**Background**

Job shops that MIG-weld steel frames in small batches change programs often and have few programmers. They need a floor-mounted six-axis welding robot arm that carries its own wire feeder and torch, and that a welder can teach by leading it by hand. The control cabinet and welding source already exist.

**Goals**

- Carry 20 kg on the tool flange, torch included, with its centre of mass up to 100 mm ahead of the flange and 100 mm beside its axis.
- Reach at least 1,700 mm from the base's turning axis to the flange.
- Move the three main axes at 100°/s or more and the three wrist axes at 200°/s or more.
- Turn ±140° at the base, roll the forearm ±160° and bend the wrist ±100°, with the torch fitted.
- Return to a taught point within ±0.1 mm.
- Give the guiding hand an enabling control and a stop.
- Keep all axis positions with the power off, also while the backup supply is being renewed.
- Let the torch cable be changed without unplugging other leads.

**Constraints**

- 300 arms a year.
- At most 265 kg with welding and teaching equipment.
- Floor: four M24 anchors on a 340 mm square.
- Tool interface: ISO 9409-1-40-4-M6.
- Cabinet: 220 V, 5.6 kW. Its two cables end in size 16B connectors, which must not be interchangeable.
- Welding supply and torch use Euro central connectors; 350 A at 60% duty, 1.2 mm hard wire.
- Protection: IP40 for the body, IP54 for the wrist.
- A person may lean with 200 N on torch, feeder or handhold without damage.
- If a main axis overruns at full speed and load, it must be stopped mechanically, and only replaceable parts may be spoiled.

**Design reasoning**

**What full stretch asks of the shoulder**

I start with the lengths, because they set every torque. The shoulder stands 170 mm ahead of the base axis, the lower arm is 730 mm long, and the wrist centre lies 825 mm ahead of the elbow axis and 100 mm above it. Stretched, that gives 170 + 730 + 831 = 1,731 mm to the wrist centre. With 164 mm more to the flange, the reach is 1,895 mm.

The worst static case is the arm held out level. I estimate lower arm, elbow, forearm, wrist and feeder at 30, 35, 16, 4 and 5 kg, with levers of 0.37, 0.78, 1.30, 1.60 and 0.70 m from the shoulder. The load adds 20 kg at 1.825 m. The sum is 105.6 kg m, or 1,036 N m. J3's ratio of 121:1 would give a 2 kW motor 9.55 × 121 × 0.85 = 982 N m here, 54 too few to hold the load all day, and a bigger motor would add mass to the turret for a pose that welding passes through briefly. So J2 has a 150:1 cycloidal reducer: 9.55 × 150 × 0.85 = 1,218 N m, and still 3,000 × 6 / 150 = 120°/s. The reducer itself is of a size rated at 1,078 N m continuously and 2,690 N m at peak, so the drive limits the motor to 21 N m. At this ratio the input gear is only 18 mm thick. A bore for the head of the screw that holds it to the motor would leave no wall under the teeth, so the screw runs through the whole gear and its head stands on the end. With 4% in hand, the supplier has to confirm that the reducer bears 1,036 N m continuously, and that it comes with this ratio and gear.

The other axes, with the same masses:

- J3 needs about 354 N m; 4 N m × 121 × 0.85 gives 411.
- J4 and J5 see the load at a radius of √(264² + 100²) = 282 mm, which is 55 N m, and about 2 for the wrist itself. They are rated at 64 and 61 N m.
- J6 needs 20 N m; 0.64 × 100 × 0.8 gives 51.
- J1 carries no weight, only inertia. About 175 kg m² brought to 110°/s in 0.2 s takes some 1,680 N m, against a peak of 2,450.

J1 to J4 get cycloidal reducers, which stand shock and have little play. J5 and J6 get strain-wave units, which are shorter and lighter. The reducers' own bearings carry the links, helped at J5 by a ball bearing on the far side.

**Keeping the middle of J1 and J4 open**

A J1 motor hung in the base, on the axis, would be simplest, but the 2 kW motor with brake and encoder is 206 mm long and the base's ceiling is at 178 mm. It would also push the harness outside, where it must wrap round the base. So the motor stands 105 mm off the axis and drives a hollow reducer through a 28:112 gear pair. The leads rise through a sleeve of 52 mm bore and fill about a quarter of it. J4 is arranged likewise: its motor lies 56 mm above the axis, and the wrist leads pass through a 22 mm bore.

At J5, a motor in line with the reducer would stand more than 120 mm outside a fork that is only 160 mm wide. I lay it across the fork behind the wrist instead and join the two with a toothed belt, 152.5 mm between centres. J6's motor sits inside the wrist and drives its reducer directly.

**Feeder on the elbow, supply outside the arm**

A feeder on the turret would relieve the shoulder, but the torch conduit would then cross J2 and J3 and grow by at least the 730 mm of the lower arm. On the elbow it crosses only the wrist axes. Wire, gas and current reach it by a hose behind the arm. The hose starts in an elbow of 160 mm radius, because hard 1.2 mm wire takes a set below 120.

The harness is made and tested on the bench. Its plugs are larger than the leads, so the conduits and two fittings are divisible and close round the finished trunk. At J5 the two J6 leads make one and a half loose turns about the axis and open and close with it. Sockets with opposite inserts keep the cabinet's power and signal cables apart. Two lithium cells feed the encoders through a small board. The board has a diode for each cell, so that one can be changed while the other holds; joined without them, a fresh cell would charge the spent one, which these cells don't stand.

For teaching, a six-component force sensor sits under the torch bracket, with a grip beside it that has a three-position enabling switch and a stop button. The leads of grip and sensor ride outside the torch conduit in three releasable straps.

**Castings for 300 a year**

The links are hollow and curved and carry reducer seats. At 300 a year that suits sand casting; die-casting tools are for far larger numbers. The base is grey iron, since its mass doesn't move; the other links are A356-T6. Casting asks for 2° of draft, 3 mm of stock on machined faces, and openings for the cores. Two of those openings in the lower arm become cable access, closed by laser-cut plates.

Where it is narrowest from back to front, the lower arm is about 144 by 95 mm, with 15 and 12 mm walls. As a plain box its modulus is 207 cm³. If the bevelled corners cost half of that, J2's whole peak torque gives 26 MPa, and an overrun's 38 kN at 155 mm at most 57, against a yield of about 180. Stiffness and castable walls govern this beam, not strength.

The J4 gear case, adapters and clamps are milled or laser-cut from 6061, the pinions are hobbed from 16MnCr5 and case-hardened, and the hollow covers are moulded in ABS. The feeder's case is bent from 2 mm aluminium sheet. Motors, reducers, bearings, belt, feed unit, battery board, sensor, grip and torch are bought.

**Stopping an overrun**

J1 at full speed and reach carries about 295 J, and up to 320 with the load's centre 100 mm ahead of the flange. Rubber would need a block for each direction; one soft steel post with a 26 mm neck serves both. Its plastic moment is 26³/6 × 355 = 1,040 N m, rising to about 1,400 as the steel hardens. Bending 16° at a mean of 1,200 N m absorbs 335 J. The motor's rotor, at 147 times the axis's speed, and a drive that still pushes add to the 320, so the bend has to be worked out anew before release. The post screws out of the base and is replaced. J2 and J3 meet polyurethane blocks on cast abutments. J3's blocks are only 28 mm long, because the fork must stop clear of the shoulder.

**Building and servicing it**

The turret goes onto the base with the J1 reducer already fitted, and the carrier is screwed from inside the base. J1's motor, J2, the lower arm and the elbow follow. The J4 drive is built aside and slid into the elbow's front. The wrist goes into the fork from ahead; the J5 drive then enters from the left and the bearing trunnion from the right. Pilots centre the reducers, and diamond pins only clock them. The trunnion has jacking threads, so the wrist comes apart without a press. The grease rooms of J1 to J4 and J6 each have a fill plug and a drain plug.

**Check against the brief**

- Payload: lifted at full reach within peak torque. Continuous holding there isn't shown yet: on estimated masses J2 needs 1,036 of 1,078 N m, which the supplier has to confirm, and J5 57 of 61. The links have to be weighed; if they are heavier, these two need larger reducers. J3, J4 and J6 are within their ratings.
- Reach: met, 1,895 mm against 1,700.
- Speed: met. The slowest main axis makes 110°/s against 100 and the slowest wrist axis 240°/s against 200; J2 makes 118°/s, with its motor at 2,950 of its 3,000 rpm.
- Ranges: the joints give ±155°, ±180° and ±115°, so the base's turn is met if the welding source's hose is given the slack for it. With the torch fitted, forearm roll and wrist bend are to be tested one at a time and are **missed together**: I estimate that one extreme corner needs 1,229 mm of conduit where 1,187 is available, so programs must limit J4 and J6 until the torch cable, with the leads strapped to it, is about 100 mm longer: 1,229 − 1,187 = 42 mm are missing, and the rest allows for the estimate. It then has to be tried in every corner, as it may still pull taut or catch on the handhold.
- Repeatability: to be tested.
- Teaching controls and torch cable change: met by the layout.
- Kept positions: to be tested with either cell out, as the encoders then get the other's 3.6 V less its diode's drop.
- Mass: met by estimate, 238 kg of 265; to be weighed.
- Anchors, tool flange and connectors: met, with four M24 on a 340 mm square, four M6 on a 40 mm circle, and 16B and Euro sockets. The torch is rated 350 A; 60% duty is to be tested.
- Power: the motors' nameplates add up to 6.0 kW against 5.6. They don't all work at full power together, but this is to be worked out for the heaviest program and tested; above 5.6, accelerations must be limited.
- IP40 and IP54: to be tested. The feeder's case misses IP40, as its 3 mm louvres and the 4 mm gaps at both ends of its door let a 1 mm wire in; the louvres need a fine mesh, and the door has to be lengthened to lap over the end plates.
- 200 N lean: at the nozzle's tip it bends the torch bracket's 24 by 8 mm arm with 35 N m, or 136 MPa; on the feeder its bracket sees just under 100 MPa; one arm of the handhold alone, at its screw hole, would see 200 × 109 / 230 = 95 MPa. All are below yield, about 240 MPa for 6061-T6 and 235 for the feeder bracket's S235 steel. The sensor's moment rating and the feeder's thin floor are to be tested, and the suppliers of sensor and torch must first say whether these bear the lean.
- Overrun: to be tested. J3 uses nearly all of its block's travel.

Four weak spots remain. The torch conduit's last bend, about 55 mm in radius, is tighter than three of its diameters, and the wire can take a set there. The conduit can brush the handhold when the torch is turned to the left. The longer cable must be led clear of it in bends of at least 120 mm, or the torch bracket or handhold has to move. That handhold sits on the fork, so the force sensor doesn't feel it; teaching works only by the grip. The J1 reducer's tilting moment, about 1.2 kN m at rest, still has to be confirmed with its supplier.

**A torch cable that is too short**

The model that follows still has the shorter torch cable. That holds up its release, because the welder can't use the whole roll and bend together.

design.py (build123d, millimetres) builds the pieces and their assembly, and ends with product, the parts list, where each made piece names the folder of its shop programs. Its other words: bodies: what moves as one, the first standing still; joins: how the copies of a body hold; joints: a tree, each at 0 in the pose drawn; couples: gears, screws, belts and cables; springs: their two ends; cables: drawn only; order: each copy with the way it comes from, and how far; show: about six seconds of the product at work; stands: false if it is held, hung or bolted down; mounted: what a wall, door or bench holds; part_of: the larger machine; carries: the load of its use; yearly: how many are made in a year; spec: the ratings, loads, sizes and flows of such a product; drives: what moves each axis; tools: tool points with their payload; unit: two parts of one bought reducer or screw. Part 1 of 6:

FILE: design.py
"""Six-axis welding robot, 20 kg payload, with wire feeder, MIG torch and drag-teaching kit.

Each link is drawn in its own frame: X forward, Y to the robot's left, Z up, with all axes at zero.
"""
import math
from functools import cache
from typing import NamedTuple

from build123d import *


# ---------------------------------------------------------------- kinds of machined feature
# The z axis of every face points out of the metal.
class Flat(NamedTuple):
    """A faced pad, w by h with corners r; a spigot of that diameter is left standing."""
    face: Plane
    w: float
    h: float
    r: float
    spigot: float = 0


class Bore(NamedTuple):
    """Steps (diameter, depth from the face, FIT or FREE), the widest first. A fit has a lead-in."""
    face: Plane
    steps: list


class Pocket(NamedTuple):
    face: Plane
    w: float
    h: float
    r: float
    depth: float


class Groove(NamedTuple):
    """An O-ring's groove in a face: its centre line is a circle, a slot with that much between its centres, or a square with those corners."""
    face: Plane
    d: float
    straight: float = 0
    corner: float = 0


class Holes(NamedTuple):
    """kind: drilled, reamed, tapped (blind) or tapped through. seat: a counterbore (diameter, height) above the face."""
    face: Plane
    spots: list
    d: float
    depth: float
    kind: str = "drilled"
    seat: tuple = ()
    pitch: float = 0  # of a fine thread


class Fitting(NamedTuple):
    """A conduit gland with an EN 60423 thread."""
    thread: int
    bore: float
    conduit: float


FIT, FREE = True, False
CENTRE = [(0, 0)]
WAYS = {"+X": (1, 0, 0), "-X": (-1, 0, 0), "+Y": (0, 1, 0), "-Y": (0, -1, 0), "+Z": (0, 0, 1), "-Z": (0, 0, -1)}


def facing(way, x=0, y=0, z=0):
    return Plane((x, y, z), x_dir=WAYS["+Y" if "X" in way else "+X"], z_dir=WAYS[way])


def polar(radius, angle):
    return radius * math.cos(math.radians(angle)), radius * math.sin(math.radians(angle))


def circle_of(count, pcd, start=None):
    return [polar(pcd / 2, (180 / count if start is None else start) + 360 * k / count) for k in range(count)]


def corners(w, h):
    return [(w / 2, h / 2), (-w / 2, h / 2), (-w / 2, -h / 2), (w / 2, -h / 2)]


def pair(w, h=0):
    return [(w / 2, h / 2), (-w / 2, -h / 2)]


def mirrored(spots):
    """The same places, seen from the opposite face."""
    return [(x, -y) for x, y in spots]


def round_flat(face, d, spigot=0):
    return Flat(face, d, d, d / 2, spigot)


def radial(on, radius, angle, z=0, lean=0):
    """A face that looks away from the z axis of a plane, with its x along that axis; lean is its draft."""
    return Plane(on.location * Rot(0, 0, angle) * Pos(radius, 0, z) * Rot(0, 90 - lean, 0) * Rot(0, 0, 180))


def zero_slot(face, angle, start, end, depth):
    """One of the two radial slots, on either side of a joint, that take the same setting key when the axis is at zero."""
    return Pocket(Plane(face.location * Rot(0, 0, angle) * Pos((start + end) / 2, 0)), end - start, ZERO_KEY, ZERO_KEY / 2, depth)


# ---------------------------------------------------------------- axes
SHOULDER_X, SHOULDER_Z = 170, 495
LOWER_ARM = 730
ELBOW_RISE, FOREARM = 100, 825
WRIST = 164
POSE = {"J1": -37, "J2": -48, "J3": 31, "J4": -4, "J5": -67, "J6": 14}
RANGE = {"J1": (-155, 155), "J2": (-140, 65), "J3": (-75, 110), "J4": (-180, 180), "J5": (-115, 115), "J6": (-360, 360)}

# ---------------------------------------------------------------- shop sizes and standard parts
STOCK, DRAFT, LEAD_IN = 3, 2, 0.5
EDGE_BREAK = 0.4  # cut edges of large pieces are broken on the mill, or by hand where they run out in a cast skin; they are drawn square
PLAY = 0.04  # comes off a shaft or spigot that slips into a seat
PRESS, JOURNAL_PRESS, SEAL_PRESS, SOFT_PRESS = 0.06, 0.01, 0.25, 0.5
BACKLASH = 0.08
PITCH = {3: 0.5, 4: 0.7, 5: 0.8, 6: 1, 8: 1.25, 10: 1.5, 12: 1.75, 16: 2, 20: 2.5, 24: 3}
CLEAR = {3: 3.4, 4: 4.5, 5: 5.5, 6: 6.6, 8: 9, 10: 11, 12: 13.5, 24: 26}
CAP_HEAD = {3: (5.5, 2.5), 4: (7, 3), 5: (8.5, 4), 6: (10, 5), 8: (13, 6), 10: (16, 8), 12: (18, 10), 24: (36, 19)}  # ISO 4762: head, key
BUTTON_HEAD = {4: (7.6, 2.2, 2.5), 5: (9.5, 2.75, 3)}  # ISO 7380: head, height, key
CLINCH_HOLE, CLINCH_D, CLINCH_H, CLINCH_SHANK = 5.4, 7.9, 2, 0.9  # self-clinching nut M4
DOWEL_D, DOWEL_L = 6, 16  # ISO 2338 m6, tight in a reamed H7 hole; both are drawn at the nominal size
LONG_DOWEL_L, DOWEL_SLIP = 32, DOWEL_D + 0.05
# A pilot centres each reducer and a diamond pin only clocks it: the pin's hole may lie 0.15 nearer to the pilot, or farther from it.
# Its head seats on the face that its shank is pressed into, and the floor of the reducer's hole keeps it from working out.
SHANK_D, SHANK_L, SHANK_HOLE = 4, 6, 7  # DIN 6321 C 6: n6 in a reamed H7 hole
DIAMOND_H, DIAMOND_LAND, DIAMOND_WAIST, DIAMOND_HOLE = 7, 1, 5, 7.2  # the head: height, each land, width along the radius, depth of its hole
ZERO_KEY, ZERO_DEPTH, ZERO_LINE = 6, 4, 1
WASHER_8, WASHER_5 = (28, 9, 5), (18, 5.5, 4)  # hardened, and thick enough to bridge a pinion's bore
WASHER_10 = (20, 10.5, 2)  # ISO 7089, 300 HV
SLOT_WASHER = (15, 5.3, 2)  # DIN 7349, thick enough to bridge a slot
PLUG_D, PLUG_PITCH, PLUG_L = 10, 1, 8  # DIN 906
DRAIN_D, DRAIN_SEAL = 7, 12  # a reducer's grease outlet, and the bore of the O-ring round it
LOOP_D, LOOP_BORE, TORCH_CONDUIT_D = 34.5, 29, 38  # the harness lies in corrugated conduit of nominal width 29
TRUNK_GLAND, M40 = Fitting(40, LOOP_BORE + 1, LOOP_D), Fitting(40, 32, 42)  # the second, for the supply hose
FITTING_THREAD_L, GRIP_L, FITTING_ANGLE = 12, 30, 45
PANEL_THREAD, FINE, LOCK_NUT_T = 12, 1.5, 4  # EN 60423 M12 x 1.5
CORD, GROOVE_W, GROOVE_H = 2, 2.5, 1.6  # O-rings and their grooves
SQUEEZED = 0.8  # what is left of a flat gasket's thickness
LUG_D, LUG_T, LUG_BARREL = 8, 1, (6.5, 4, 8)  # earth lugs; barrel: off centre, diameter, height
GROMMET_WALL, GROMMET_LIP = 1, 2
# J3 to J6 each have one plug for power, earth and brake and one for the encoder: 2 x 3 contacts at a pitch of 4.2, keyed on opposite corners.
PLUG_NOSE, PLUG_KEY, PLUG_KINDS = (14, 10, 7), 2.5, {"Power": 1, "Encoder": -1}
STRAIGHT_PLUG, ANGLED_PLUG = (15, 11, 9), (20, 11, 7)  # what stands out of the socket; the angled one's lead leaves along -x
PLUG_SPOTS = pair(0, 12)
LEAD_SOCKET, LEAD_EARS = (18, 27, 20), (39, 10, 4)  # twin socket: height, width, length; its ears: spacing, diameter, thickness
M8_PLUG, M12_PLUG = (8, 10, 26), (12, 15, 36)  # IEC 61076-2-104 and -101: thread, diameter, length
ROUND_SOCKET_L, ROUND_SOCKET_IN = 9, 6  # how far such a socket stands out, and how much of that the plug covers
RELIEF, KEY_PLAY, BLOCK_CORNER = 4, 0.3, 2


class Servo(NamedTuple):
    """Flange face at z = 0, shaft toward +z."""
    frame: float
    corner_d: float
    flange_t: float
    body_l: float
    brake: tuple  # diameter, length
    encoder: tuple  # width, length
    pilot: tuple  # diameter, height
    pcd: float
    bolt: int
    shaft: tuple  # diameter, length
    key: tuple  # DIN 6885: width, height over the shaft
    end_thread: int
    seat: float  # of the shaft's shoulder
    seal: float  # bore of the O-ring under the flange


SERVO_130 = Servo(130, 166, 12, 96, (114, 78), (64, 32), (110, 5), 145, 8, (22, 57), (6, 2.5), 8, 8, 118)
SERVO_80 = Servo(80, 104, 10, 118, (72, 40), (50, 26), (70, 3), 90, 6, (19, 35), (6, 2.5), 6, 4, 73)
SERVO_60 = Servo(60, 80, 7, 82, (52, 32), (42, 22), (50, 3), 70, 5, (14, 30), (5, 2), 5, 4, 53)
SERVO_60S = SERVO_60._replace(body_l=58)
BRAKE_SCREWS = [radial(Plane.XY, SERVO_130.brake[0] / 2 - 1.5, angle, -SERVO_130.body_l - back) for angle, back in ((-6, 26), (48, 8), (174, 26), (228, 8))]
STATOR_SCREWS = [facing(way, side * SERVO_130.frame / 2, y, z - SERVO_130.body_l / 2) for way, side in (("+X", 1), ("-X", -1)) for y, z in corners(84, 84)]
BRAKE_WINDOW = radial(Plane.XY, SERVO_130.brake[0] / 2 - 3, 26, -SERVO_130.body_l - 30)


class Cycloidal(NamedTuple):
    """The seat of the case's flange at z = 0, the carrier's face toward +z."""
    d: float
    flange_t: float
    spigot: tuple  # diameter, height
    nose: tuple
    out: tuple  # diameter, z of the carrier's face
    plate_t: float
    input_d: float
    case_ring: tuple  # count, circle, thread
    out_ring: tuple
    ratio: float


RV1 = Cycloidal(236, 48, (196, 22), (0, 0), (160, 62), 28, 75, (12, 216, 10), (9, 122, 12), 36.75)
RV2 = Cycloidal(244, 24, (208, 18), (196, 12), (150, 48), 24, 18, (16, 226, 10), (12, 110, 10), 150)
RV3 = Cycloidal(190, 20, (160, 20), (154, 12), (124, 42), 22, 18, (16, 175, 8), (8, 86, 10), 121)
RV4_PINS = 52
RV4 = Cycloidal(134, 41, (106, 4), (0, 0), (84, 49), 17, 34, (8, 120, 6), (6, 62, 8), 27)
RV1_RIM_HOLES = (6, 6, 5)  # count, diameter, distance from the seat


class StrainWave(NamedTuple):
    """The input side of the flange at z = 0, the output toward +z."""
    d: float
    flange_t: float
    body: tuple  # diameter, z of its end
    out: tuple
    spline_d: float
    case_ring: tuple
    out_ring: tuple
    ratio: float


WAVE5 = StrainWave(93, 8, (72, 29), (50, 35), 51, (8, 82, 5), (8, 30, 6), 80)
WAVE6 = StrainWave(79, 8, (62, 34), (54, 48), 43, (6, 71, 4), (6, 38, 5), 100)
WAVE6_SPIGOT, WAVE_HUB, WAVE_THREAD_L = (50, 3), 24, 14
# J6's output screws stand in pairs between the flange's own threads
WAVE_OUT_SPOTS = {WAVE5: circle_of(*WAVE5.out_ring[:2]), WAVE6: [polar(WAVE6.out_ring[1] / 2, angle + off) for angle in (90, 180, 270) for off in (-16, 16)]}
WAVE_CASE_DOWEL, WAVE_OUT_DOWEL = {WAVE5: [(WAVE5.case_ring[1] / 2, 0)], WAVE6: [polar(34.5, 28)]}, [(20, 0)]
WAVE6_FLUTES = (18, 4, 21, 0.8)  # count, width, start, depth
RV_BEARING_W, RV_SEAL_Z, RV_DISC_GAP, INPUT_WEB = 9, 3.5, 0.4, 15

# ---------------------------------------------------------------- base
FOOT, FOOT_CORNER, FOOT_PAD, FOOT_UNDER, FOOT_TOP = 400, 14, 66, 16, 42
ANCHOR_SQUARE, ANCHOR_L = 340, 41  # the anchors go on 150 into the floor
BASE_TOP, J1_SEAT, BASE_CEILING = 210, 206, 178
BASE_CONE = [(0, 30), (180, 30), (143, 196, 10), (131, 196, 3), (130, 203, 3), (93, 203, 3), (92, BASE_TOP + STOCK), (0, BASE_TOP + STOCK)]
BASE_ROOM = [(0, 10), (157, 10), (155, 42), (123, BASE_CEILING, 12), (30, BASE_CEILING, 4), (30, 220), (0, 220)]
BOX_END, BOX_ROOT = -212, -100
BOX_SECTION = [(-84, FOOT_UNDER), (84, FOOT_UNDER), (78, 166, 6), (-78, 166, 6)]
BOX_FACE = facing("-X", BOX_END, z=90)
BOX_WINDOW = (120, 120, 8)
PANEL = (152, 142, 5)
PANEL_T, GASKET_T = 4, 1.5
PANEL_X = BOX_END - SQUEEZED * GASKET_T
PANEL_SPOTS = corners(138, 126) + pair(138)
SOCKET_ROWS = (-41, 16)
SOCKET_FLANGE, SOCKET_CUT, SOCKET_HOLES = (113, 43, 4), (86, 35), (103, 32)  # heavy-duty connector, size 16B
SOCKET_BACK = 16
SHELF_T, SHELF_W = 2, 96
SHELF_PATH = [(1, 20), (1, 0), (150, 0)]
SHELF_DROP, SHELF_SCREW_Z, SHELF_SCREWS = 56, 12, 60
CELL_D, CELL_L, CELL_Y, CELL_SPACING = 33, 61, 112, 36  # IEC R20
TIE_W, TIE_T = 4.8, 1.2
BOARD, BOARD_HOLES, BOARD_Y, STANDOFF_D, STANDOFF_H = (64, 40, 1.6), (55, 31), 52, 4.2, 8
BOARD_CORNER = 2
DIODE = (2.6, 4.3, 2.3)  # one between each cell's header and those of the encoders
BOARD_HEADERS = [(16, 10), (-16, 10), (-12, -12), (12, -12)]  # two of pitch 2.5 for the cells, two of pitch 2 for the encoders' leads
SHELF_SPOTS = [(x, SHELF_DROP - SHELF_SCREW_Z) for x, _ in pair(SHELF_SCREWS)]
TIE_YS, TIE_SLOT = (CELL_Y - 16, CELL_Y + 16), (SHELF_W - CELL_SPACING - CELL_D, 7)
TIE_SLOTS = [(x, y) for x, _ in pair(SHELF_W) for y in TIE_YS]
SOCKET_SPOTS = [(x, y + row) for row in SOCKET_ROWS for x, y in corners(*SOCKET_HOLES)]
EARTH_SPOT = (44, -12)
PANEL_CUTS = {"socket and earth screws": Holes(facing("+Z", z=PANEL_T), SOCKET_SPOTS + [EARTH_SPOT], 4, PANEL_T, "tapped through")}
SHELF_CUTS = {
    "plate nuts": Holes(facing("-Y", z=SHELF_SCREW_Z), pair(SHELF_SCREWS), CLINCH_HOLE, SHELF_T),
    "standoffs": Holes(facing("-Z", y=BOARD_Y, z=-SHELF_T / 2), corners(*BOARD_HOLES), STANDOFF_D, SHELF_T),
}
# J1 carries 295 J at full speed, reach and load. The post's ductile neck takes that by bending 15 degrees at 1040 to 1400 N m, which limits the blow to 28 kN.
# The sleeve only cushions a touch at teaching speed, 2 J. Post and sleeve are renewed after a crash.
STOP_R, STOP_ANGLE, J1_OVERRUN = 168, 170, 5
STOP_COLLAR, STOP_NECK, STOP_POST_H, STOP_STUD = (58, 12), (26, 18), 75, (24, 36)  # collar: diameter, height; neck: diameter, start
STOP_SLEEVE_D = 42
STOP_BUTTRESS = [(112, -66, 6), (150, -36, 40), (201, -36, 30), (201, 36, 30), (150, 36, 40), (112, 66, 6)]  # stands on the connector box and flares into the cone
BUTTRESS_ROOT, STOP_SEAT, STOP_SEAT_R = 150, (92, 128, 12), 157
STOP_POST_CUTS = {"hook spanner": Holes(facing("+X", STOP_COLLAR[0] / 2, z=STOP_COLLAR[1] / 2), CENTRE, 6, 7)}
BASE_COVER_D, BASE_COVER_T, BASE_COVER_SPOTS = 352, 2, circle_of(6, 336)
SLEEVE1 = (60, 52, 174)  # outside, bore, length
SEAL_LEAD = {60: (2.2, 6), 26: (1.2, 4)}  # DIN 3760: height and length of the cone that leads a shaft into its seal
SEAL_TRACK = 16  # so much of each sleeve is hardened and ground for its lip seal
SLEEVE1_FLANGE, SLEEVE1_SEAL = (84, 4), 79
DRAIN_ANGLE, DRAIN_R, DRAIN_Z = 120, 66, 189  # J1's grease leaves under its carrier
DRAIN_RIB = (150, 26, 203, 70)  # reach, width, top, height

ANCHOR_HOLES = Holes(facing("+Z", z=FOOT_TOP - 1), corners(ANCHOR_SQUARE, ANCHOR_SQUARE), CLEAR[24], FOOT_TOP - 1, seat=(42, 2))
J1_OUT_HOLES = Holes(facing("-Z", z=BASE_CEILING + 2), circle_of(*RV1.out_ring[:2]), CLEAR[12], 26, seat=(22, 3))
STOP_HOLES = Holes(facing("+Z", *polar(STOP_R, STOP_ANGLE), J1_SEAT), CENTRE, STOP_STUD[0], 39, "tapped")
J1_DOWEL = Holes(facing("+Z", z=J1_SEAT), [(RV1.out_ring[1] / 2, 0)], SHANK_D, SHANK_HOLE, "reamed")
BOX_SIDE = Vector(0, *BOX_SECTION[3][:2]) - Vector(0, *BOX_SECTION[0])
OUTER_EARTH = Holes(Plane(Vector(-190, *BOX_SECTION[0]) + BOX_SIDE * 0.9, (1, 0, 0), Vector(1, 0, 0).cross(BOX_SIDE)), CENTRE, 4, 9, "tapped")
J1_OUTLET = facing("+Z", *polar(DRAIN_R, DRAIN_ANGLE), J1_SEAT)
J1_DRAIN = Holes(radial(Plane.XY, DRAIN_RIB[0] + 1, DRAIN_ANGLE, DRAIN_Z), CENTRE, PLUG_D, 11, "tapped through", pitch=PLUG_PITCH)
HOLDER = (5, 56, 52)  # wall and length of its ring, height of its axis
HOLDER_FOOT, HOLDER_STUD = (32, 6), (10, 14)
HARNESS_HOLE = Holes(facing("-Z", -88, 0, BASE_CEILING + 1), CENTRE, HOLDER_STUD[0], 17, "tapped", (34, 2))
BASE_EARTH = Holes(facing("-Z", -60, 66, BASE_CEILING + 1), CENTRE, 4, 9, "tapped", (22, 2))
BASE_CUTS = {
    **{f"foot pad {k + 1}": Flat(facing("-Z", x, y), FOOT_PAD, FOOT_PAD, 1) for k, (x, y) in enumerate(corners(FOOT - FOOT_PAD, FOOT - FOOT_PAD))},
    "top face": round_flat(facing("+Z", z=BASE_TOP), 186),
    "connector face": Flat(BOX_FACE, 168, 152, 1),
    "carrier seat": Bore(facing("+Z", z=BASE_TOP), [(RV1.out[0], BASE_TOP - J1_SEAT, FIT), (SLEEVE1_FLANGE[0], BASE_TOP - J1_SEAT + SLEEVE1_FLANGE[1], FIT)]),
    "anchor holes": ANCHOR_HOLES,
    "carrier screws": J1_OUT_HOLES,
    "carrier dowel": J1_DOWEL,
    "stop seat": Flat(Plane(Rot(0, 0, STOP_ANGLE) * Pos(STOP_SEAT_R, 0, J1_SEAT)), *STOP_SEAT),
    "stop post": STOP_HOLES,
    "outlet seal": Groove(J1_OUTLET, DRAIN_SEAL + CORD),
    "grease outlet": Holes(J1_OUTLET, CENTRE, DRAIN_D, J1_SEAT - DRAIN_Z),
    "drain": J1_DRAIN,
    "drain passage": Holes(J1_DRAIN.face, CENTRE, PLUG_D - PLUG_PITCH, DRAIN_RIB[0] - DRAIN_R + 6),
    "zero slot": zero_slot(facing("+Z", z=DRAIN_RIB[2]), DRAIN_ANGLE, 132, DRAIN_RIB[0] + 5, ZERO_DEPTH),
    "outer earth screw": OUTER_EARTH,
    "harness holder": HARNESS_HOLE,
    "earth screw": BASE_EARTH,
    "cover screws": Holes(facing("-Z", z=FOOT_UNDER), BASE_COVER_SPOTS, 5, 12, "tapped"),
    "plate screws": Holes(BOX_FACE, PANEL_SPOTS, 5, 13, "tapped"),
}

# ---------------------------------------------------------------- turret
J1_CASE_Z = J1_SEAT + RV1.out[1]
STOP_RING_D, STOP_RING_T = 284, 15
# The dog is one piece with the ring, opposite the post when J1 is at zero. Its flanks are radial, so that it cannot push the post outward.
DOG_FLANK = 180 - RANGE["J1"][1] - J1_OVERRUN - math.degrees(math.asin(STOP_SLEEVE_D / 2 / STOP_R))
STOP_DOG = [polar(130, -DOG_FLANK), (*polar(194, -DOG_FLANK), 6), (*polar(194, DOG_FLANK), 6), polar(130, DOG_FLANK)]
RING_SCREW = [polar(126, 6)]
TURRET_Z = J1_CASE_Z + STOP_RING_T
FLANGE_TOP, DECK_Z, J1_MOTOR_Z = 300, 380, 400
J1_GEARS = (1.5, 112, 28)  # module, teeth of wheel and pinion
J1_MOTOR_ANGLE = 140
J1_MOTOR_XY = polar(J1_GEARS[0] * (J1_GEARS[1] + J1_GEARS[2]) / 2, J1_MOTOR_ANGLE)
J1_CASE_TURN = J1_MOTOR_ANGLE % 30  # the pinion stands between two case screws
J1_WHEEL_Z, J1_WHEEL_W, GEAR_ROOM_TOP = 322, 18, 350
J1_WHEEL_TUBE = (128, 63, 10)  # length, bore, width of the journal
J1_PINION = (72, 22, 36)  # length, width of the teeth, hub
BEARING_6815, LIP_SEAL = (75, 95, 10), (60, 80, 8)
COLUMN = [(0, TURRET_Z - STOCK), (142.5, TURRET_Z - STOCK), (141.5, FLANGE_TOP, 3), (132, FLANGE_TOP, 4), (129, DECK_Z, 12), (0, DECK_Z)]
MOTOR_BOSS = [(0, TURRET_Z - STOCK), (87, TURRET_Z - STOCK), (84, J1_MOTOR_Z + STOCK), (0, J1_MOTOR_Z + STOCK)]
GEAR_ROOM = [(0, 270), (95, 270), (95, 316, 4), (111, 316, 6), (111, GEAR_ROOM_TOP - STOCK, 8), (33, GEAR_ROOM_TOP - STOCK), (33, 410), (0, 410)]
PINION_WELL = [(0, 305), (12, 305, 3), (17, 314), (66, 314, 6), (66, 370, 6), (52, 376, 3), (52, 410), (0, 410)]
SEAT_WALL = [(0, GEAR_ROOM_TOP - STOCK - 4), (60, GEAR_ROOM_TOP - STOCK - 4), (60, 364, 10), (50, 382), (0, 382)]  # keeps the seats of bearing and seal whole beside the well
ENTRY_BOSS = [(0, DECK_Z - 10), (46, DECK_Z - 10), (45, J1_MOTOR_Z), (0, J1_MOTOR_Z)]
ENTRY_D, ENTRY_L = 72, 14
ENTRIES = {"trunk": (-4, -11, LOOP_D), "J1 power": (-18, 11, 10), "J1 encoder": (-8, 19, 6), "J2 power": (17, 9, 10), "J2 encoder": (5, 19, 6)}  # x, y, diameter
J2_RING_Y, J2_MOTOR_Y, BARREL_END = -100, 32, 26
J2_CASE_Y = J2_RING_Y + RV2.flange_t
SHOULDER_AXIS = facing("+Y", SHOULDER_X, 0, SHOULDER_Z)
SHOULDER = [(0, J2_RING_Y), (140, J2_RING_Y, 3), (140, -74, 5), (130, -66, 5), (127, -42, 5), (117, -38, 3), (117, -29, 3), (112, -26, 3),
            (109, BARREL_END, 8), (89, BARREL_END, 3), (88, J2_MOTOR_Y + STOCK), (0, J2_MOTOR_Y + STOCK)]
SHOULDER_ROOM = [(0, -146), (126, -146), (126, J2_RING_Y), (120, J2_RING_Y), (120, J2_CASE_Y - STOCK, 3), (101, J2_CASE_Y - STOCK), (101, -59, 3), (90, -59, 3), (86, 4, 12), (52, 4, 3), (52, 40), (0, 40)]
NECK = [(48, 290), (134, 290), (138, 368, 36), (196, 402), (170, 495), (68, 480), (48, 400, 80)]
NECK_Y = (-62, 16)
NECK_ROOM = [(64, 330, 6), (104, 330, 6), (112, 384, 8), (64, 420, 8)]
NECK_WALL = 17
LUG = [(-56, -100), (-46, -198, 24), (36, -198, 24), (46, -100)]
EAR_Y, EAR_D, EAR_TOP = 150, 24, 312
EAR_X = 26
# J2 carries 260 J at full speed, reach and load, and its weight adds up to 130 J over the stroke. A block of 113 cm3 takes that at 3.5 J/cm3; it could take 4.7, squeezed to half its length:
# 38 kN at the peak, which a cast abutment bears over the block's whole end. The screws only keep the block in place; it is renewed after a crash.
J2_STOP_R, J2_OVERRUN, J2_DOG_FLANK, J2_SQUARE_AT = 155, 4, 8, 5  # the dog's flank lies flat on the block so many degrees after it first touches
J2_BUFFER, J2_BUFFER_Y = (54, 38, 58), -122  # along the radius, along the axis, length
BUFFER_SCREWS, BUFFER_FLOOR = pair(28), 8
BUFFER_SEAT = J2_BUFFER[2] - (J2_STOP_R - J2_BUFFER[0] / 2) * math.tan(math.radians(J2_SQUARE_AT))
# Each stop's plane has x along the radius and y the way the dog comes.
J2_STOPS = [Plane(Pos(SHOULDER_X, J2_BUFFER_Y, SHOULDER_Z) * Rot(0, side * (J2_OVERRUN + J2_DOG_FLANK + J2_SQUARE_AT) - end - 90, 0) * Rot(-side * 90, 0, 0)) for end, side in zip(RANGE["J2"], (1, -1))]
ABUTMENT = [(108, BUFFER_SEAT), (184, BUFFER_SEAT, 5), (184, 72, 30), (132, 176), (84, 176), (66, 94)]  # runs on as a strut into the column
ABUTMENT_Y, ABUTMENT_SLOPE = (-142, -50), (90, 24)  # its outer face falls away from there, by so many degrees
ABUTMENT_POCKET, ABUTMENT_FLOOR = [(116, 76, 6), (152, 76, 8), (119, 144, 6), (103, 144, 6), (95, 104, 6)], -82
LOOP_SEAT = Plane((-4, -174, FLANGE_TOP), x_dir=(*polar(1, -30), 0))
HOSE_ANGLE, HOSE_RIB = 200, (148, 44, 418)  # reach at its foot, width, top
HOSE_SEAT = Plane(radial(Plane.XY, HOSE_RIB[0], HOSE_ANGLE, TURRET_Z - STOCK, DRAFT).location * Pos(120, 0))
MOTOR_TUBE = (124, 118, 116)
COLLAR_D, COLLAR_H, COLLAR_FLOOR, COLLAR_HOLE = 136, 28, 8, 84
COLLAR_PCD, CAP_PCD = 98, 122
CAP_D, CAP_H, CAP_KNOB = 138, 14, (40, 10, 28)  # knob: diameter, height, off centre
CAP_SPOTS = [(*polar(CAP_PCD / 2, a), a) for a in (5, 95, 185, 275)]
COLLAR_STEP = MOTOR_TUBE[2] + GROOVE_H - SERVO_130.brake[1]  # an O-ring between the two holds the tube down
COLLAR_TOP = COLLAR_STEP + COLLAR_H
COLLAR_CUTS = {
    "motor screws": Holes(facing("+Z", z=COLLAR_FLOOR), circle_of(4, COLLAR_PCD, J1_MOTOR_ANGLE + 45), CLEAR[4], COLLAR_FLOOR),
    "cap screws": Holes(facing("+Z", z=COLLAR_TOP), [s[:2] for s in CAP_SPOTS], 4, 9, "tapped"),
}
PLUG_AXIS, PLUG_REACH, PLUG_OUTLETS = (20, -92), 44, (-76, -126)  # the large motors' plug, with outlets for power and encoder

J2_RING_FACE = facing("-Y", SHOULDER_X, J2_RING_Y, SHOULDER_Z)
J1_MOTOR_FACE = Plane((*J1_MOTOR_XY, J1_MOTOR_Z), x_dir=(*polar(1, J1_MOTOR_ANGLE), 0))
J2_MOTOR_FACE = SHOULDER_AXIS.offset(J2_MOTOR_Y)
J1_CASE_SPOTS = circle_of(*RV1.case_ring[:2], J1_CASE_TURN + 15)
J2_BUFFER_HOLES = [Holes(Plane(stop.location * facing("-Y", J2_STOP_R, BUFFER_SEAT).location), BUFFER_SCREWS, 5, 14, "tapped") for stop in J2_STOPS]
J1_FILL = Holes(facing("+Z", z=DECK_Z - 1), [(-66, -62)], PLUG_D, 32, "tapped through", (16, 2), PLUG_PITCH)
J2_FILL = Holes(radial(SHOULDER_AXIS, 129, -45, -50), CENTRE, PLUG_D, 41, "tapped through", pitch=PLUG_PITCH)
J1_CASE_DOWEL = Holes(facing("-Z", z=TURRET_Z), [polar(RV1.case_ring[1] / 2, -J1_CASE_TURN)], SHANK_D, SHANK_HOLE, "reamed")
J2_CASE_DOWEL = Holes(J2_RING_FACE.offset(-RV2.flange_t), [(RV2.case_ring[1] / 2, 0)], SHANK_D, SHANK_HOLE, "reamed")
EAR_HOLE = Holes(facing("+Z", EAR_X, EAR_Y, EAR_TOP - 1), CENTRE, 6, 14, "tapped", (12, 2))
TURRET_CUTS = {
    "flange face": Flat(facing("-Z", -25, -18, TURRET_Z), 336, 364, 40),
    "J1 motor pad": round_flat(J1_MOTOR_FACE, 170),
    "lug pad": round_flat(LOOP_SEAT, HOLDER_FOOT[0] + 4),
    "J2 motor pad": round_flat(J2_MOTOR_FACE, 178),
    "J1 case seat": Bore(facing("-Z", z=TURRET_Z), [(RV1.spigot[0], 9, FIT)]),
    "bearing and seal seats": Bore(facing("-Z", z=GEAR_ROOM_TOP - STOCK - 1), [(104, 4, FREE), (BEARING_6815[1], 14, FIT), (87, 15, FREE), (LIP_SEAL[1], 23, FIT), (ENTRY_D, 58, FREE)]),
    "J1 motor pilot": Bore(J1_MOTOR_FACE, [(SERVO_130.pilot[0], 7, FIT)]),
    "J2 case seat": Bore(J2_RING_FACE, [(RV2.d + 2, RV2.flange_t, FREE), (RV2.spigot[0], RV2.flange_t + 20, FIT)]),
    "J2 motor pilot": Bore(J2_MOTOR_FACE, [(SERVO_130.pilot[0], 7, FIT)]),
    "J1 motor seal": Groove(J1_MOTOR_FACE, SERVO_130.seal + CORD),
    "J2 motor seal": Groove(J2_MOTOR_FACE, SERVO_130.seal + CORD),
    "J1 case screws": Holes(facing("-Z", z=TURRET_Z), mirrored(J1_CASE_SPOTS), 10, 20, "tapped"),
    "J1 motor screws": Holes(J1_MOTOR_FACE, circle_of(4, SERVO_130.pcd), 8, 16, "tapped"),
    "J2 case screws": Holes(J2_RING_FACE.offset(-RV2.flange_t), circle_of(*RV2.case_ring[:2]), 10, 19, "tapped"),
    "J2 motor screws": Holes(J2_MOTOR_FACE, circle_of(4, SERVO_130.pcd), 8, 16, "tapped"),
    "loop holder": Holes(LOOP_SEAT, CENTRE, HOLDER_STUD[0], FLANGE_TOP - TURRET_Z, "tapped through"),
    "hose holder": Holes(HOSE_SEAT, CENTRE, HOLDER_STUD[0], 18, "tapped"),
    **{f"buffer screws {k + 1}": holes for k, holes in enumerate(J2_BUFFER_HOLES)},
    "ear screw": EAR_HOLE,
    "ring screw": Holes(facing("-Z", z=TURRET_Z), mirrored(RING_SCREW), 8, 12, "tapped"),
    "J1 case dowel": J1_CASE_DOWEL,
    "J2 case dowel": J2_CASE_DOWEL,
    "zero slot": zero_slot(J2_RING_FACE, 90, RV2.d / 2 - 3, SHOULDER[1][0] + 4, ZERO_DEPTH),
    "J1 fill": J1_FILL,
    "J2 fill": J2_FILL,
}
STOP_RING_CUTS = {
    "spigot bore": Bore(facing("-Z"), [(RV1.spigot[0], STOP_RING_T, FIT)]),
    "case screws": Holes(facing("-Z"), mirrored(J1_CASE_SPOTS), CLEAR[10], STOP_RING_T),
    "ring screw": Holes(facing("-Z"), mirrored(RING_SCREW), CLEAR[8], STOP_RING_T),
    "dowel": Holes(facing("-Z"), J1_CASE_DOWEL.spots, DOWEL_SLIP, STOP_RING_T, "reamed"),
    "zero slot": zero_slot(facing("-Z"), -DRAIN_ANGLE, STOP_RING_D / 2 - 10, STOP_RING_D / 2 + 4, 2 * ZERO_DEPTH),
}

# ---------------------------------------------------------------- lower arm
ARM_PARTING, ARM_WALL, ARM_FLANGE = -184, 12, 15  # side walls; front and back
# Corners of the arm's section, from the parting on: shares of its half width, of its height, and of the lesser of both for the radius.
ARM_FACETS = ([(0.97, 0.6, 0.1), (0.66, 1, 0.1)], [(0.99, 0.22, 0.14), (0.8, 0.42, 0.14), (0.76, 1, 0.25)])  # outer half, inner half
ARM_ROOM_FACETS = ([(0.97, 0.6, 0.15), (0.66, 1, 0.15)], [(0.99, 0.16, 0.25), (0.66, 1, 0.3)])
FLUTE_FACETS = ([(0.5, 1, 0.3)], [(0.5, 1, 0.8)])
ARM_ROWS = [  # height, back, front, outer side, inner side
    (-90, -12, 12, -192, -178), (-84, -33, 33, -200, -168), (-64, -64, 64, -212, -158), (-32, -85, 85, -226, -152), (0, -92, 90, -238, -150),
    (50, -99, 86, -255, -147), (110, -106, 78, -268, -146), (240, -116, 58, -274, -154), (370, -112, 44, -266, -160), (500, -100, 44, -251, -156),
    (620, -90, 62, -233, -149), (690, -86, 78, -219, -149), (730, -83, 82, -211, -150), (762, -76, 76, -205, -152), (790, -57, 57, -199, -158),
    (807, -29, 29, -193, -168), (812, -11, 11, -189, -178)]
ARM_HOLLOW = slice(5, 12)
ARM_FLUTE = [(262, -40, -20, -290, -275), (290, -62, 0, -296, -269), (370, -64, -4, -290, -262), (470, -58, -2, -279, -251), (505, -38, -18, -268, -252)]
J2_OUT_Y = J2_CASE_Y - RV2.out[1]
J3_RING_Y = -128
J3_CASE_Y = J3_RING_Y + RV3.flange_t
J3_OUT_Y = J3_CASE_Y - RV3.out[1]
RECESS, J2_RECESS, J3_RECESS = 4, 10, 8  # of the carriers' seats
LOW_HUB = [(0, J2_OUT_Y + J2_RECESS + STOCK), (95, J2_OUT_Y + J2_RECESS + STOCK), (97.5, ARM_PARTING), (94, -196, 12), (76, -206), (0, -206)]
TOP_HUB = [(0, J3_OUT_Y + J3_RECESS + STOCK), (89, J3_OUT_Y + J3_RECESS + STOCK), (91, ARM_PARTING), (88, -194, 10), (66, -202), (0, -202)]
LOW_FLOOR, TOP_FLOOR = J2_OUT_Y - 22, J3_OUT_Y - 18
LOW_POCKET = [(0, LOW_FLOOR - 2), (68, LOW_FLOOR - 2, 3), (71, -290), (0, -290)]
TOP_POCKET = [(0, TOP_FLOOR - 2), (56, TOP_FLOOR - 2, 3), (58, -245), (0, -245)]
TOP_FLOOR_BOSS = [(0, J3_OUT_Y), (206, J3_OUT_Y), (166, TOP_FLOOR - 2, 20), (0, TOP_FLOOR - 2)]  # carries the hub's floor on into the beam's hollow, and behind the dog
# J3 is stopped like J2: the dog reaches over the elbow's barrel and meets a block on a cast abutment. The block is short, so that the fork stops clear of the shoulder.
J3_STOP_R, J3_OVERRUN, J3_DOG_ANGLE, J3_DOG_FLANK, J3_SQUARE_AT = 135, 2, -17, 10, 2
J3_BUFFER, J3_BUFFER_Y, J3_BUFFER_SCREWS = (32, 46, 28), -101, pair(0, 24)  # along the radius, along the axis, length
J2_DOG, J2_DOG_Y = [(*polar(J2_STOP_R + out, side * J2_DOG_FLANK), 4) for out, side in corners(J2_BUFFER[0] + 2, 2)], (-103, -160)
J2_DOG_FOOT = [(0, -150), (90, -150), (60, -174, 20), (0, -174)]  # thickens the wall behind the dog
J3_DOG = [(*polar(J3_STOP_R + out, J3_DOG_ANGLE - 90 + side * J3_DOG_FLANK), 4) for out, side in corners(J3_BUFFER[0], 2)]
J3_DOG_Y, J3_DOG_BLEND = (J3_BUFFER_Y + J3_BUFFER[1] / 2, -160), 15
J3_ZERO_R, J3_ZERO_ANGLE, J3_ZERO_BOSS = 115, 10, [(0, -131), (14, -131, 3), (15, -145, 6), (22, -158), (0, -158)]
ARM_PLATES, ARM_PLATE_T = [(72, 104, 10), (72, 72, 10)], 3
ARM_PLATE_SCREWS = [corners(w - 16, h - 16) for w, h, _ in ARM_PLATES]
ARM_WINDOWS = [(42, 72, 14), (56, 56, 28)]
CLIP = (41, 20, 60)  # ring, width, depth of its axis
ARM_PADS = [facing("-Y", -26, -276, 190), facing("-Y", -14, -238, 626)]
J2_OUT_HOLES = Holes(facing("-Y", y=LOW_FLOOR), circle_of(*RV2.out_ring[:2]), CLEAR[10], 22, seat=(WASHER_10[0] + 1, 3))
J3_OUT_HOLES = Holes(facing("-Y", y=TOP_FLOOR, z=LOWER_ARM), circle_of(*RV3.out_ring[:2]), CLEAR[10], 18, seat=(WASHER_10[0] + 1, 3))
J2_DOWEL = Holes(facing("+Y", y=J2_OUT_Y), [(RV2.out_ring[1] / 2, 0)], SHANK_D, SHANK_HOLE, "reamed")
J3_DOWEL = Holes(facing("+Y", y=J3_OUT_Y, z=LOWER_ARM), [(RV3.out_ring[1] / 2, 0)], SHANK_D, SHANK_HOLE, "reamed")
ARM_EARTH = Holes(facing("-Y", y=LOW_FLOOR, z=26), CENTRE, 4, 9, "tapped", (WASHER_10[0] + 1, 3))
J2_DRAIN, J3_DRAIN = (holes._replace(spots=CENTRE, d=PLUG_D, kind="tapped through", pitch=PLUG_PITCH) for holes in (J2_OUT_HOLES, J3_OUT_HOLES))
ARM_CUTS = {
    "J2 hub face": round_flat(J2_DOWEL.face.offset(J2_RECESS), 192),
    "J3 hub face": round_flat(J3_DOWEL.face.offset(J3_RECESS), 180),
    **{f"plate pad {k + 1}": Flat(pad, ARM_PLATES[k][0] + 4, ARM_PLATES[k][1] + 4, 12) for k, pad in enumerate(ARM_PADS)},
    "gate flat": Flat(facing("-Z", y=-164, z=-96), 44, 60, 2),
    "J2 carrier seat": Bore(J2_DOWEL.face.offset(J2_RECESS), [(RV2.out[0], J2_RECESS, FIT)]),
    "J3 carrier seat": Bore(J3_DOWEL.face.offset(J3_RECESS), [(RV3.out[0], J3_RECESS, FIT)]),
    "J2 carrier screws": J2_OUT_HOLES,
    "J3 carrier screws": J3_OUT_HOLES,
    "J2 dowel": J2_DOWEL,
    "J3 dowel": J3_DOWEL,
    "J2 drain": J2_DRAIN,
    "J3 drain": J3_DRAIN,
    "J2 outlet seal": Groove(J2_DOWEL.face, DRAIN_SEAL + CORD),
    "J3 outlet seal": Groove(J3_DOWEL.face, DRAIN_SEAL + CORD),
    "J2 zero slot": zero_slot(facing("+Y", y=J2_DOG_Y[0]), -90, J2_STOP_R - 34, J2_STOP_R - 8, ZERO_DEPTH),
    "J3 zero slot": zero_slot(facing("+Y", y=J3_ZERO_BOSS[0][1], z=LOWER_ARM), 90 - J3_ZERO_ANGLE, J3_ZERO_R - 18, J3_ZERO_R + 18, ZERO_DEPTH),
    "earth screw": ARM_EARTH,
    **{f"plate screws {k + 1}": Holes(pad, ARM_PLATE_SCREWS[k], 5, 11, "tapped") for k, pad in enumerate(ARM_PADS)},
}

# ---------------------------------------------------------------- elbow
ELBOW_LEFT, ELBOW_REAR, ELBOW_FRONT, ELBOW_WALL = 80, -116, 128, 10
J3_MOTOR_Y = -36
ELBOW_BARREL = [(0, J3_RING_Y - STOCK), (111, J3_RING_Y - STOCK), (114, 0), (112, 48, 40), (100, ELBOW_LEFT + STOCK), (0, ELBOW_LEFT + STOCK)]
HEAD = (148, 184, 40, 62)  # width, height, lower and upper corners
HEAD_Z = 112
HEAD_ROWS = [  # x, width, bottom, top, lower and upper corners
    (ELBOW_REAR - STOCK, 132, 48, 180, 50, 50), (20, 154, 22, 203, 42, 60), (ELBOW_FRONT + STOCK, HEAD[0], HEAD_Z - HEAD[1] / 2, HEAD_Z + HEAD[1] / 2, *HEAD[2:])]
HEAD_ROOM_X = (-100, 106)
# J3's gear room widens behind the case's threads and round the motor's boss, so that its 800 ml of grease leave a fifth of it to air.
J3_GEAR_ROOM = [(0, -140), (93, -140), (93, J3_CASE_Y - STOCK, 3), (77, J3_CASE_Y - STOCK), (76, -78, 4), (88, -78, 6), (88, -46, 8), (62, -46, 6), (58, -56, 3),
                (32, -56), (32, -20), (0, -20)]
J3_GEAR_WALL = [(0, -140), (98, -140), (98, J3_MOTOR_Y + STOCK + 1), (0, J3_MOTOR_Y + STOCK + 1)]
J3_MOTOR_ROOM = [(0, J3_MOTOR_Y + STOCK), (101, J3_MOTOR_Y + STOCK, 10), (100, 48, 12), (80, 62, 4), (80, 90), (0, 90)]
REAR_FACE, FRONT_FACE = facing("-X", ELBOW_REAR, z=114), facing("+X", ELBOW_FRONT, z=HEAD_Z)
REAR_WINDOW, FRONT_WINDOW, FRONT_WINDOW_UP = (92, 92, 36), (72, 122, 18), 20
FEEDER_TILT = 7
FEEDER_MOUNT = Pos(10, 0, 142) * Rot(0, -FEEDER_TILT, 0)
FEEDER_PAD, FEEDER_PAD_SCREWS = Plane(FEEDER_MOUNT * facing("+Y", y=ELBOW_LEFT).location), (110, 24)
INLET_FACE = facing("-Y", 24, -82, 146)
ELBOW_INLET, INLET_FLANGE = Bore(INLET_FACE, [(TRUNK_GLAND.thread, 26, FREE)]), (62, 50, 6)  # the motors' plugs pass it beside the trunk
INLET_HOLES = Holes(INLET_FACE, [polar(27.5, angle) for angle in (-15, 45, 135, 195)], 4, 8, "tapped")
ELBOW_GLANDS = Holes(INLET_FACE, [(-42, 0), (42, 11), (42, -11)], PANEL_THREAD, 22, "tapped through", pitch=FINE)  # feeder, grip, sensor
J3_COVER = [(0, 0), (98, 0), (86, 56, 8), (64, 78, 6), (0, 78)]
J3_COVER_FLAT = radial(Plane.XY, 50, -90, 78, 32)
J3_COVER_SPOTS = [(*polar(90, a), a) for a in (45, 135, 225, 315)]
REAR_COVER = (130, 130, 50, 42, 14, 22)  # width, height, corner, depth, taper, edge
REAR_COVER_SPOTS = [(*polar(58, a), a) for a in (0, 90, 180, 270)]
REAR_RIB, REAR_RIB_YS = (52, 5, 1.2), (-18, 0, 18)  # length, width, height
COVER_WALL, NOTCH_D = 2.5, 9
COVER_BLEND = COVER_WALL / 2  # in the corners where two walls meet
HEAD_SCREWS, HEAD_DOWELS = corners(100, 116)[:2] + corners(108, 138)[2:], pair(120)
J3_SEAT = J3_BUFFER[2] - (J3_STOP_R - J3_BUFFER[0] / 2) * math.tan(math.radians(J3_SQUARE_AT)) + J3_DOG_Y[0] * math.tan(math.radians(DRAFT))
J3_ABUTMENT, J3_ABUTMENT_Y, J3_ABUTMENT_BLEND = [(86, J3_SEAT), (158, J3_SEAT, 9), (158, 43, 9), (86, 63)], (J3_RING_Y + 2, 8), 4
# Each stop's plane lies in the parting, with x along the radius and y the way the dog comes; the block leans with the draft, as the dog's flank does.
J3_STOPS = {side: Plane(Rot(0, end + 90 - J3_DOG_ANGLE - side * (J3_OVERRUN + J3_DOG_FLANK + J3_SQUARE_AT), 0) * Rot(side * 90, 0, 0)) for end, side in zip(RANGE["J3"], (1, -1))}

J3_BUFFER_HOLES = [Holes(Plane(stop.location * facing("-Y", J3_STOP_R, J3_SEAT).location * Rot(-side * DRAFT, 0, 0) * Pos(0, -side * J3_BUFFER_Y)),
                         J3_BUFFER_SCREWS, 5, 25, "tapped through") for side, stop in J3_STOPS.items()]
J3_MOTOR_FACE = facing("+Y", y=J3_MOTOR_Y)
J3_FILL = Holes(J3_MOTOR_FACE, [(0, -50)], PLUG_D, 20, "tapped through", pitch=PLUG_PITCH)
J3_CASE_DOWEL = Holes(facing("-Y", y=J3_CASE_Y), [(RV3.case_ring[1] / 2, 0)], SHANK_D, SHANK_HOLE, "reamed")
HEAD_DOWEL_HOLES = Holes(FRONT_FACE, HEAD_DOWELS, DOWEL_D, 9, "reamed")
ELBOW_CUTS = {
    "ring face": round_flat(facing("-Y", y=J3_RING_Y), 224),
    "cover face": round_flat(facing("+Y", y=ELBOW_LEFT), 204),
    "feeder pad": Flat(FEEDER_PAD, 136, 48, 12),
    "inlet boss": Flat(INLET_FACE, 120, 56, 28),
    "rear face": Flat(REAR_FACE, 136, 136, 48),
    "front face": Flat(FRONT_FACE, HEAD[0] + 2, HEAD[1] + 2, HEAD[2]),
    "J3 case seat": Bore(facing("-Y", y=J3_RING_Y), [(RV3.d + 2, RV3.flange_t, FREE), (RV3.spigot[0], RV3.flange_t + 22, FIT)]),
    "J3 motor seat": Bore(J3_MOTOR_FACE.offset(STOCK + 1), [(118, STOCK + 1, FREE), (SERVO_80.pilot[0], 10, FIT)]),
    "J3 motor seal": Groove(J3_MOTOR_FACE, SERVO_80.seal + CORD),
    "J3 case screws": Holes(facing("-Y", y=J3_CASE_Y), circle_of(*RV3.case_ring[:2]), 8, 18, "tapped"),
    "J3 motor screws": Holes(J3_MOTOR_FACE, circle_of(4, SERVO_80.pcd), 6, 12, "tapped"),
    "J3 fill": J3_FILL,
    "J3 case dowel": J3_CASE_DOWEL,
    "zero slot": zero_slot(facing("-Y", y=J3_RING_Y), J3_ZERO_ANGLE - 90, RV3.d / 2 - 3, ELBOW_BARREL[1][0] + 4, ZERO_DEPTH),
    **{f"buffer screws {k + 1}": holes for k, holes in enumerate(J3_BUFFER_HOLES)},
    "conduit inlet": ELBOW_INLET,
    "inlet screws": INLET_HOLES,
    "cable glands": ELBOW_GLANDS,
    "motor cover screws": Holes(facing("+Y", y=ELBOW_LEFT), [s[:2] for s in J3_COVER_SPOTS], 4, 9, "tapped"),
    "feeder screws": Holes(FEEDER_PAD, corners(*FEEDER_PAD_SCREWS), 6, 22, "tapped through"),
    "rear cover screws": Holes(REAR_FACE, [s[:2] for s in REAR_COVER_SPOTS], 4, 9, "tapped"),
    "gear case screws": Holes(FRONT_FACE, HEAD_SCREWS, 8, 22, "tapped through"),
    "gear case dowels": HEAD_DOWEL_HOLES,
}

# J4 drive: motor plate and gear case lie with z along the forearm and the origin on its axis
J4_GEARS = (1, 78, 34)
J4_CENTRES = J4_GEARS[0] * (J4_GEARS[1] + J4_GEARS[2]) / 2
J4_PLATE_T, J4_CASE_T, J4_CASE_EDGE, J4_POCKET = 15, 37, 5, 22
J4_WHEEL_Z, J4_WHEEL_W = 2, 10
J4_WHEEL_TUBE = (83, 28)
BEARING_6807, J4_SHOULDERS, END_FLOAT = (35, 47, 7), (38, 43), 0.2  # one on each side of the wheel; shoulders of shaft and housing
J4_PINION = (27, 19, 26)
HEAD_UP = HEAD_Z - ELBOW_RISE
J4_CUP = (84, 78, 25)  # outside, bore, depth: the seal cap is dished into the tube, so that J4's 250 ml of grease leave a fifth of their room to air
SLEEVE4, SLEEVE4_FLANGE, SLEEVE4_SEAT = (26, 22, 116 + J4_CUP[2]), (34, 3), (27, 7)  # the seal's track passes freely through the seat
J4_CASE_SEAL, J4_CARRIER_SEAL = Groove(facing("-Z", 0, 26), 92, 52), Groove(facing("+Z", z=J4_CASE_T - RECESS), 77)
J4_SEAT, J4_LIP_SEAL, J4_CAP_SEAL = 8, (26, 37, 7), 100
OVAL, OVAL_T, OVAL_UP, OVAL_SCREWS = (72, 26), 3, 82, 48
CASE_FRONT = facing("+Z", z=J4_CASE_T)
HEAD_SCREW_HOLES = Holes(facing("+Z", 0, HEAD_UP, J4_CASE_T - 9), HEAD_SCREWS, CLEAR[8], J4_CASE_T - 9, seat=(15, 9))
J4_OUT_HOLES = Holes(facing("-Z", z=J4_POCKET), circle_of(*RV4.out_ring[:2], 0), CLEAR[8], 11)
J4_DOWEL = Holes(J4_CARRIER_SEAL.face, [polar(RV4.out_ring[1] / 2, -180 / RV4.out_ring[0])], SHANK_D, J4_OUT_HOLES.depth, "reamed")
J4_DRAIN = Holes(facing("-X", -HEAD[0] / 2, 0, 12), CENTRE, PLUG_D, 33, "tapped through", pitch=PLUG_PITCH)
J4_FILL = Holes(CASE_FRONT, [(0, OVAL_UP)], PLUG_D, PLUG_L, "tapped through", pitch=PLUG_PITCH)
POST_SCREWS = [(-24, 9), (-24, 24)]
J4_PLATE_CUTS = {
    "motor pilot": Bore(facing("-Z", 0, J4_CENTRES), [(SERVO_60.pilot[0], J4_PLATE_T, FIT)]),
    "motor seal": Groove(facing("-Z", 0, J4_CENTRES), SERVO_60.seal + CORD),
    "bearing and sleeve seats": Bore(facing("+Z", z=J4_PLATE_T), [(BEARING_6807[1], BEARING_6807[2], FIT), (J4_SHOULDERS[1], J4_PLATE_T - SLEEVE4_SEAT[1], FREE), (SLEEVE4_SEAT[0], J4_PLATE_T, FIT)]),
    "motor screws": Holes(facing("-Z", 0, J4_CENTRES), circle_of(4, SERVO_60.pcd), 5, J4_PLATE_T, "tapped through"),
    "case screws": Holes(facing("-Z", 0, HEAD_UP), mirrored(HEAD_SCREWS), CLEAR[8], J4_PLATE_T),
    "dowels": Holes(facing("-Z", 0, HEAD_UP), HEAD_DOWELS, DOWEL_SLIP, J4_PLATE_T, "reamed"),
}
J4_CASE_CUTS = {
    "wheel pocket": Bore(facing("-Z"), [(86, J4_POCKET, FREE), (BEARING_6807[1], J4_POCKET + BEARING_6807[2] + END_FLOAT, FIT), (J4_SHOULDERS[1], J4_CASE_T + 0.5, FREE)]),
    "pinion pocket": Pocket(facing("-Z", 0, 64), 40, 56, 19, 29),
    "carrier seat": Bore(CASE_FRONT, [(RV4.out[0], RECESS, FIT)]),
    "carrier screws": J4_OUT_HOLES,
    "carrier dowel": J4_DOWEL,
    "zero slot": zero_slot(CASE_FRONT, 0, RV4.d / 2 - 7, HEAD[0] / 2 + 4, 2 * ZERO_DEPTH),
    "dowels": Holes(facing("-Z", 0, HEAD_UP), HEAD_DOWELS, DOWEL_SLIP, 9, "reamed"),
    "case screws": HEAD_SCREW_HOLES,
    "plate seal": J4_CASE_SEAL,
    "carrier seal": J4_CARRIER_SEAL,
    "fill": J4_FILL,
    "oval cover screws": Holes(facing("+Z", 0, OVAL_UP, J4_CASE_T), pair(OVAL_SCREWS), 5, 11, "tapped"),
    "post bracket screws": Holes(facing("+X", HEAD[0] / 2), POST_SCREWS, 6, 13, "tapped"),
    "drain": J4_DRAIN,
}

# ---------------------------------------------------------------- forearm: the origin is the wrist centre
J4_OUT_X = ELBOW_FRONT + J4_PLATE_T + J4_CASE_T - RECESS
TUBE_ROOT, TUBE_END = J4_OUT_X + RV4.out[1] - FOREARM, -235
TUBE = [(0, TUBE_ROOT - STOCK), (67, TUBE_ROOT - STOCK), (67, -581, 12), (53, -547, 40), (42, -380, 400), (38, -282, 30), (55, -252, 8), (55, TUBE_END + STOCK), (33, TUBE_END + STOCK),
        (33, TUBE_END + 2 * STOCK), (0, TUBE_END + 2 * STOCK)]
TUBE_ROOM = [(0, -610), (46, -610), (44, -547, 40), (33, -380, 400), (29, -285, 30), (21, -262, 20), (21, -220), (0, -220)]
TUBE_SPIGOT, TUBE_PCD = 60, 94
J4_CASE_HOLES = Holes(facing("+X", TUBE_ROOT + 14), circle_of(*RV4.case_ring[:2]), CLEAR[6], 14)
J4_CASE_DOWEL = Holes(facing("-X", TUBE_ROOT), [(RV4.case_ring[1] / 2, 0)], SHANK_D, SHANK_HOLE, "reamed")
FORK_HOLES = Holes(facing("-X", TUBE_END - 15), circle_of(4, TUBE_PCD, 0), CLEAR[8], 15)
FORK_DOWEL = Holes(facing("-X", TUBE_END), [polar(TUBE_PCD / 2 - 4, 45)], DOWEL_D, 9, "reamed")
ROOT_POCKET, END_POCKET = (60, 17, 3.5, 16), (32, 20, 3.5, 16)  # for the screws' heads: length, width, corner, depth
ROOT_POCKET_AT, END_POCKET_AT = (TUBE_ROOT + 14 + ROOT_POCKET[0] / 2, 23, 66), (TUBE_END - 15 - END_POCKET[0] / 2, 0, 56)
SCREW_POCKETS = [Pocket(Plane(Rot(turn, 0, 0) * Pos(x, side * y, z)), *sizes) for turn in range(0, 360, 90)
                 for (x, y, z), sizes, side in ((ROOT_POCKET_AT, ROOT_POCKET, 1), (ROOT_POCKET_AT, ROOT_POCKET, -1), (END_POCKET_AT, END_POCKET, 1))]
TUBE_CUTS = {
    **{f"screw pocket {k + 1}": pocket for k, pocket in enumerate(SCREW_POCKETS)},
    "root face": round_flat(facing("-X", TUBE_ROOT), 136),
    "spigot end": round_flat(facing("+X", TUBE_END + STOCK), 68),
    "fork face": round_flat(facing("+X", TUBE_END), 112, TUBE_SPIGOT - PLAY),
    "J4 case seat": Bore(facing("-X", TUBE_ROOT), [(RV4.spigot[0], J4_SEAT, FIT)]),
    "J4 case screws": J4_CASE_HOLES,
    "J4 case dowel": J4_CASE_DOWEL,
    "fork screws": FORK_HOLES,
    "fork dowel": Holes(facing("+X", TUBE_END), mirrored(FORK_DOWEL.spots), DOWEL_SLIP, 9, "reamed"),
}
BELT_TEETH, BELT_PITCH, BELT_W, BELT_BACK, PULLEY_TEETH = 85, 5, 8, 1.1, 24  # HTD 5M
BELT_CENTRES = (BELT_TEETH - PULLEY_TEETH) * BELT_PITCH / 2
PULLEY_D = PULLEY_TEETH * BELT_PITCH / math.pi - 1.14
PULLEY_HUB, PULLEY_FLANGE, PULLEY_L, GROOVE_D, GROOVE_DEPTH = (30, 8), (43, 1.5), 20, 3.3, 2.2
PULLEY_Y, PULLEY_SEAT = 78, 28
GROOVE_R = PULLEY_D / 2 - GROOVE_DEPTH + GROOVE_D / 2
PULLEY_SCREW = Holes(facing("+X", PULLEY_HUB[0] / 2, z=PULLEY_HUB[1] / 2), CENTRE, 4, 9, "tapped through")
FORK_R, FORK_LEFT, FORK_RIGHT, FORK_GAP, FORK_THROAT = 58, 86, -74, 94, -82
FORK_RIM, BELT_FLOOR, BEARING_FLOOR = 10, 69, -61
FORK_NECK_D = 110
MOTOR_WELL, FORK_CHAMBER_Y, FORK_CHAMBER_END = (72, 66, 10), (-50, 56), -94
FORK_COVER = (BELT_CENTRES + 115, 115, 57.5, 17, 4, 6)
FORK_GASKET_T = 1
FORK_COVER_SPOTS = [(0, 53, 90), (0, -53, 270)] + [(math.copysign(BELT_CENTRES / 2, polar(1, a)[0]) + polar(53, a)[0], polar(53, a)[1], a) for a in (40, 140, 220, 320)]
LEFT_FACE, RIGHT_FACE = facing("+Y", -BELT_CENTRES / 2, FORK_LEFT), facing("-Y", -BELT_CENTRES / 2, FORK_RIGHT)
J5_PLATE_FACE = facing("+Y", -BELT_CENTRES, BELT_FLOOR)
J5_PLATE_END, J5_PLATE_BACK, J5_PLATE_T = 36, -34, 8
J5_PLATE = [(J5_PLATE_END, -45, 4), (J5_PLATE_END, 45, 4), (-12, 45, 6), (J5_PLATE_BACK, 27, 6), (J5_PLATE_BACK, -27, 6), (-12, -45, 6)]
J5_SLOTS, J5_SLOT_L = [(-3, 39), (24, 39), (24, -39), (-3, -39)], 10
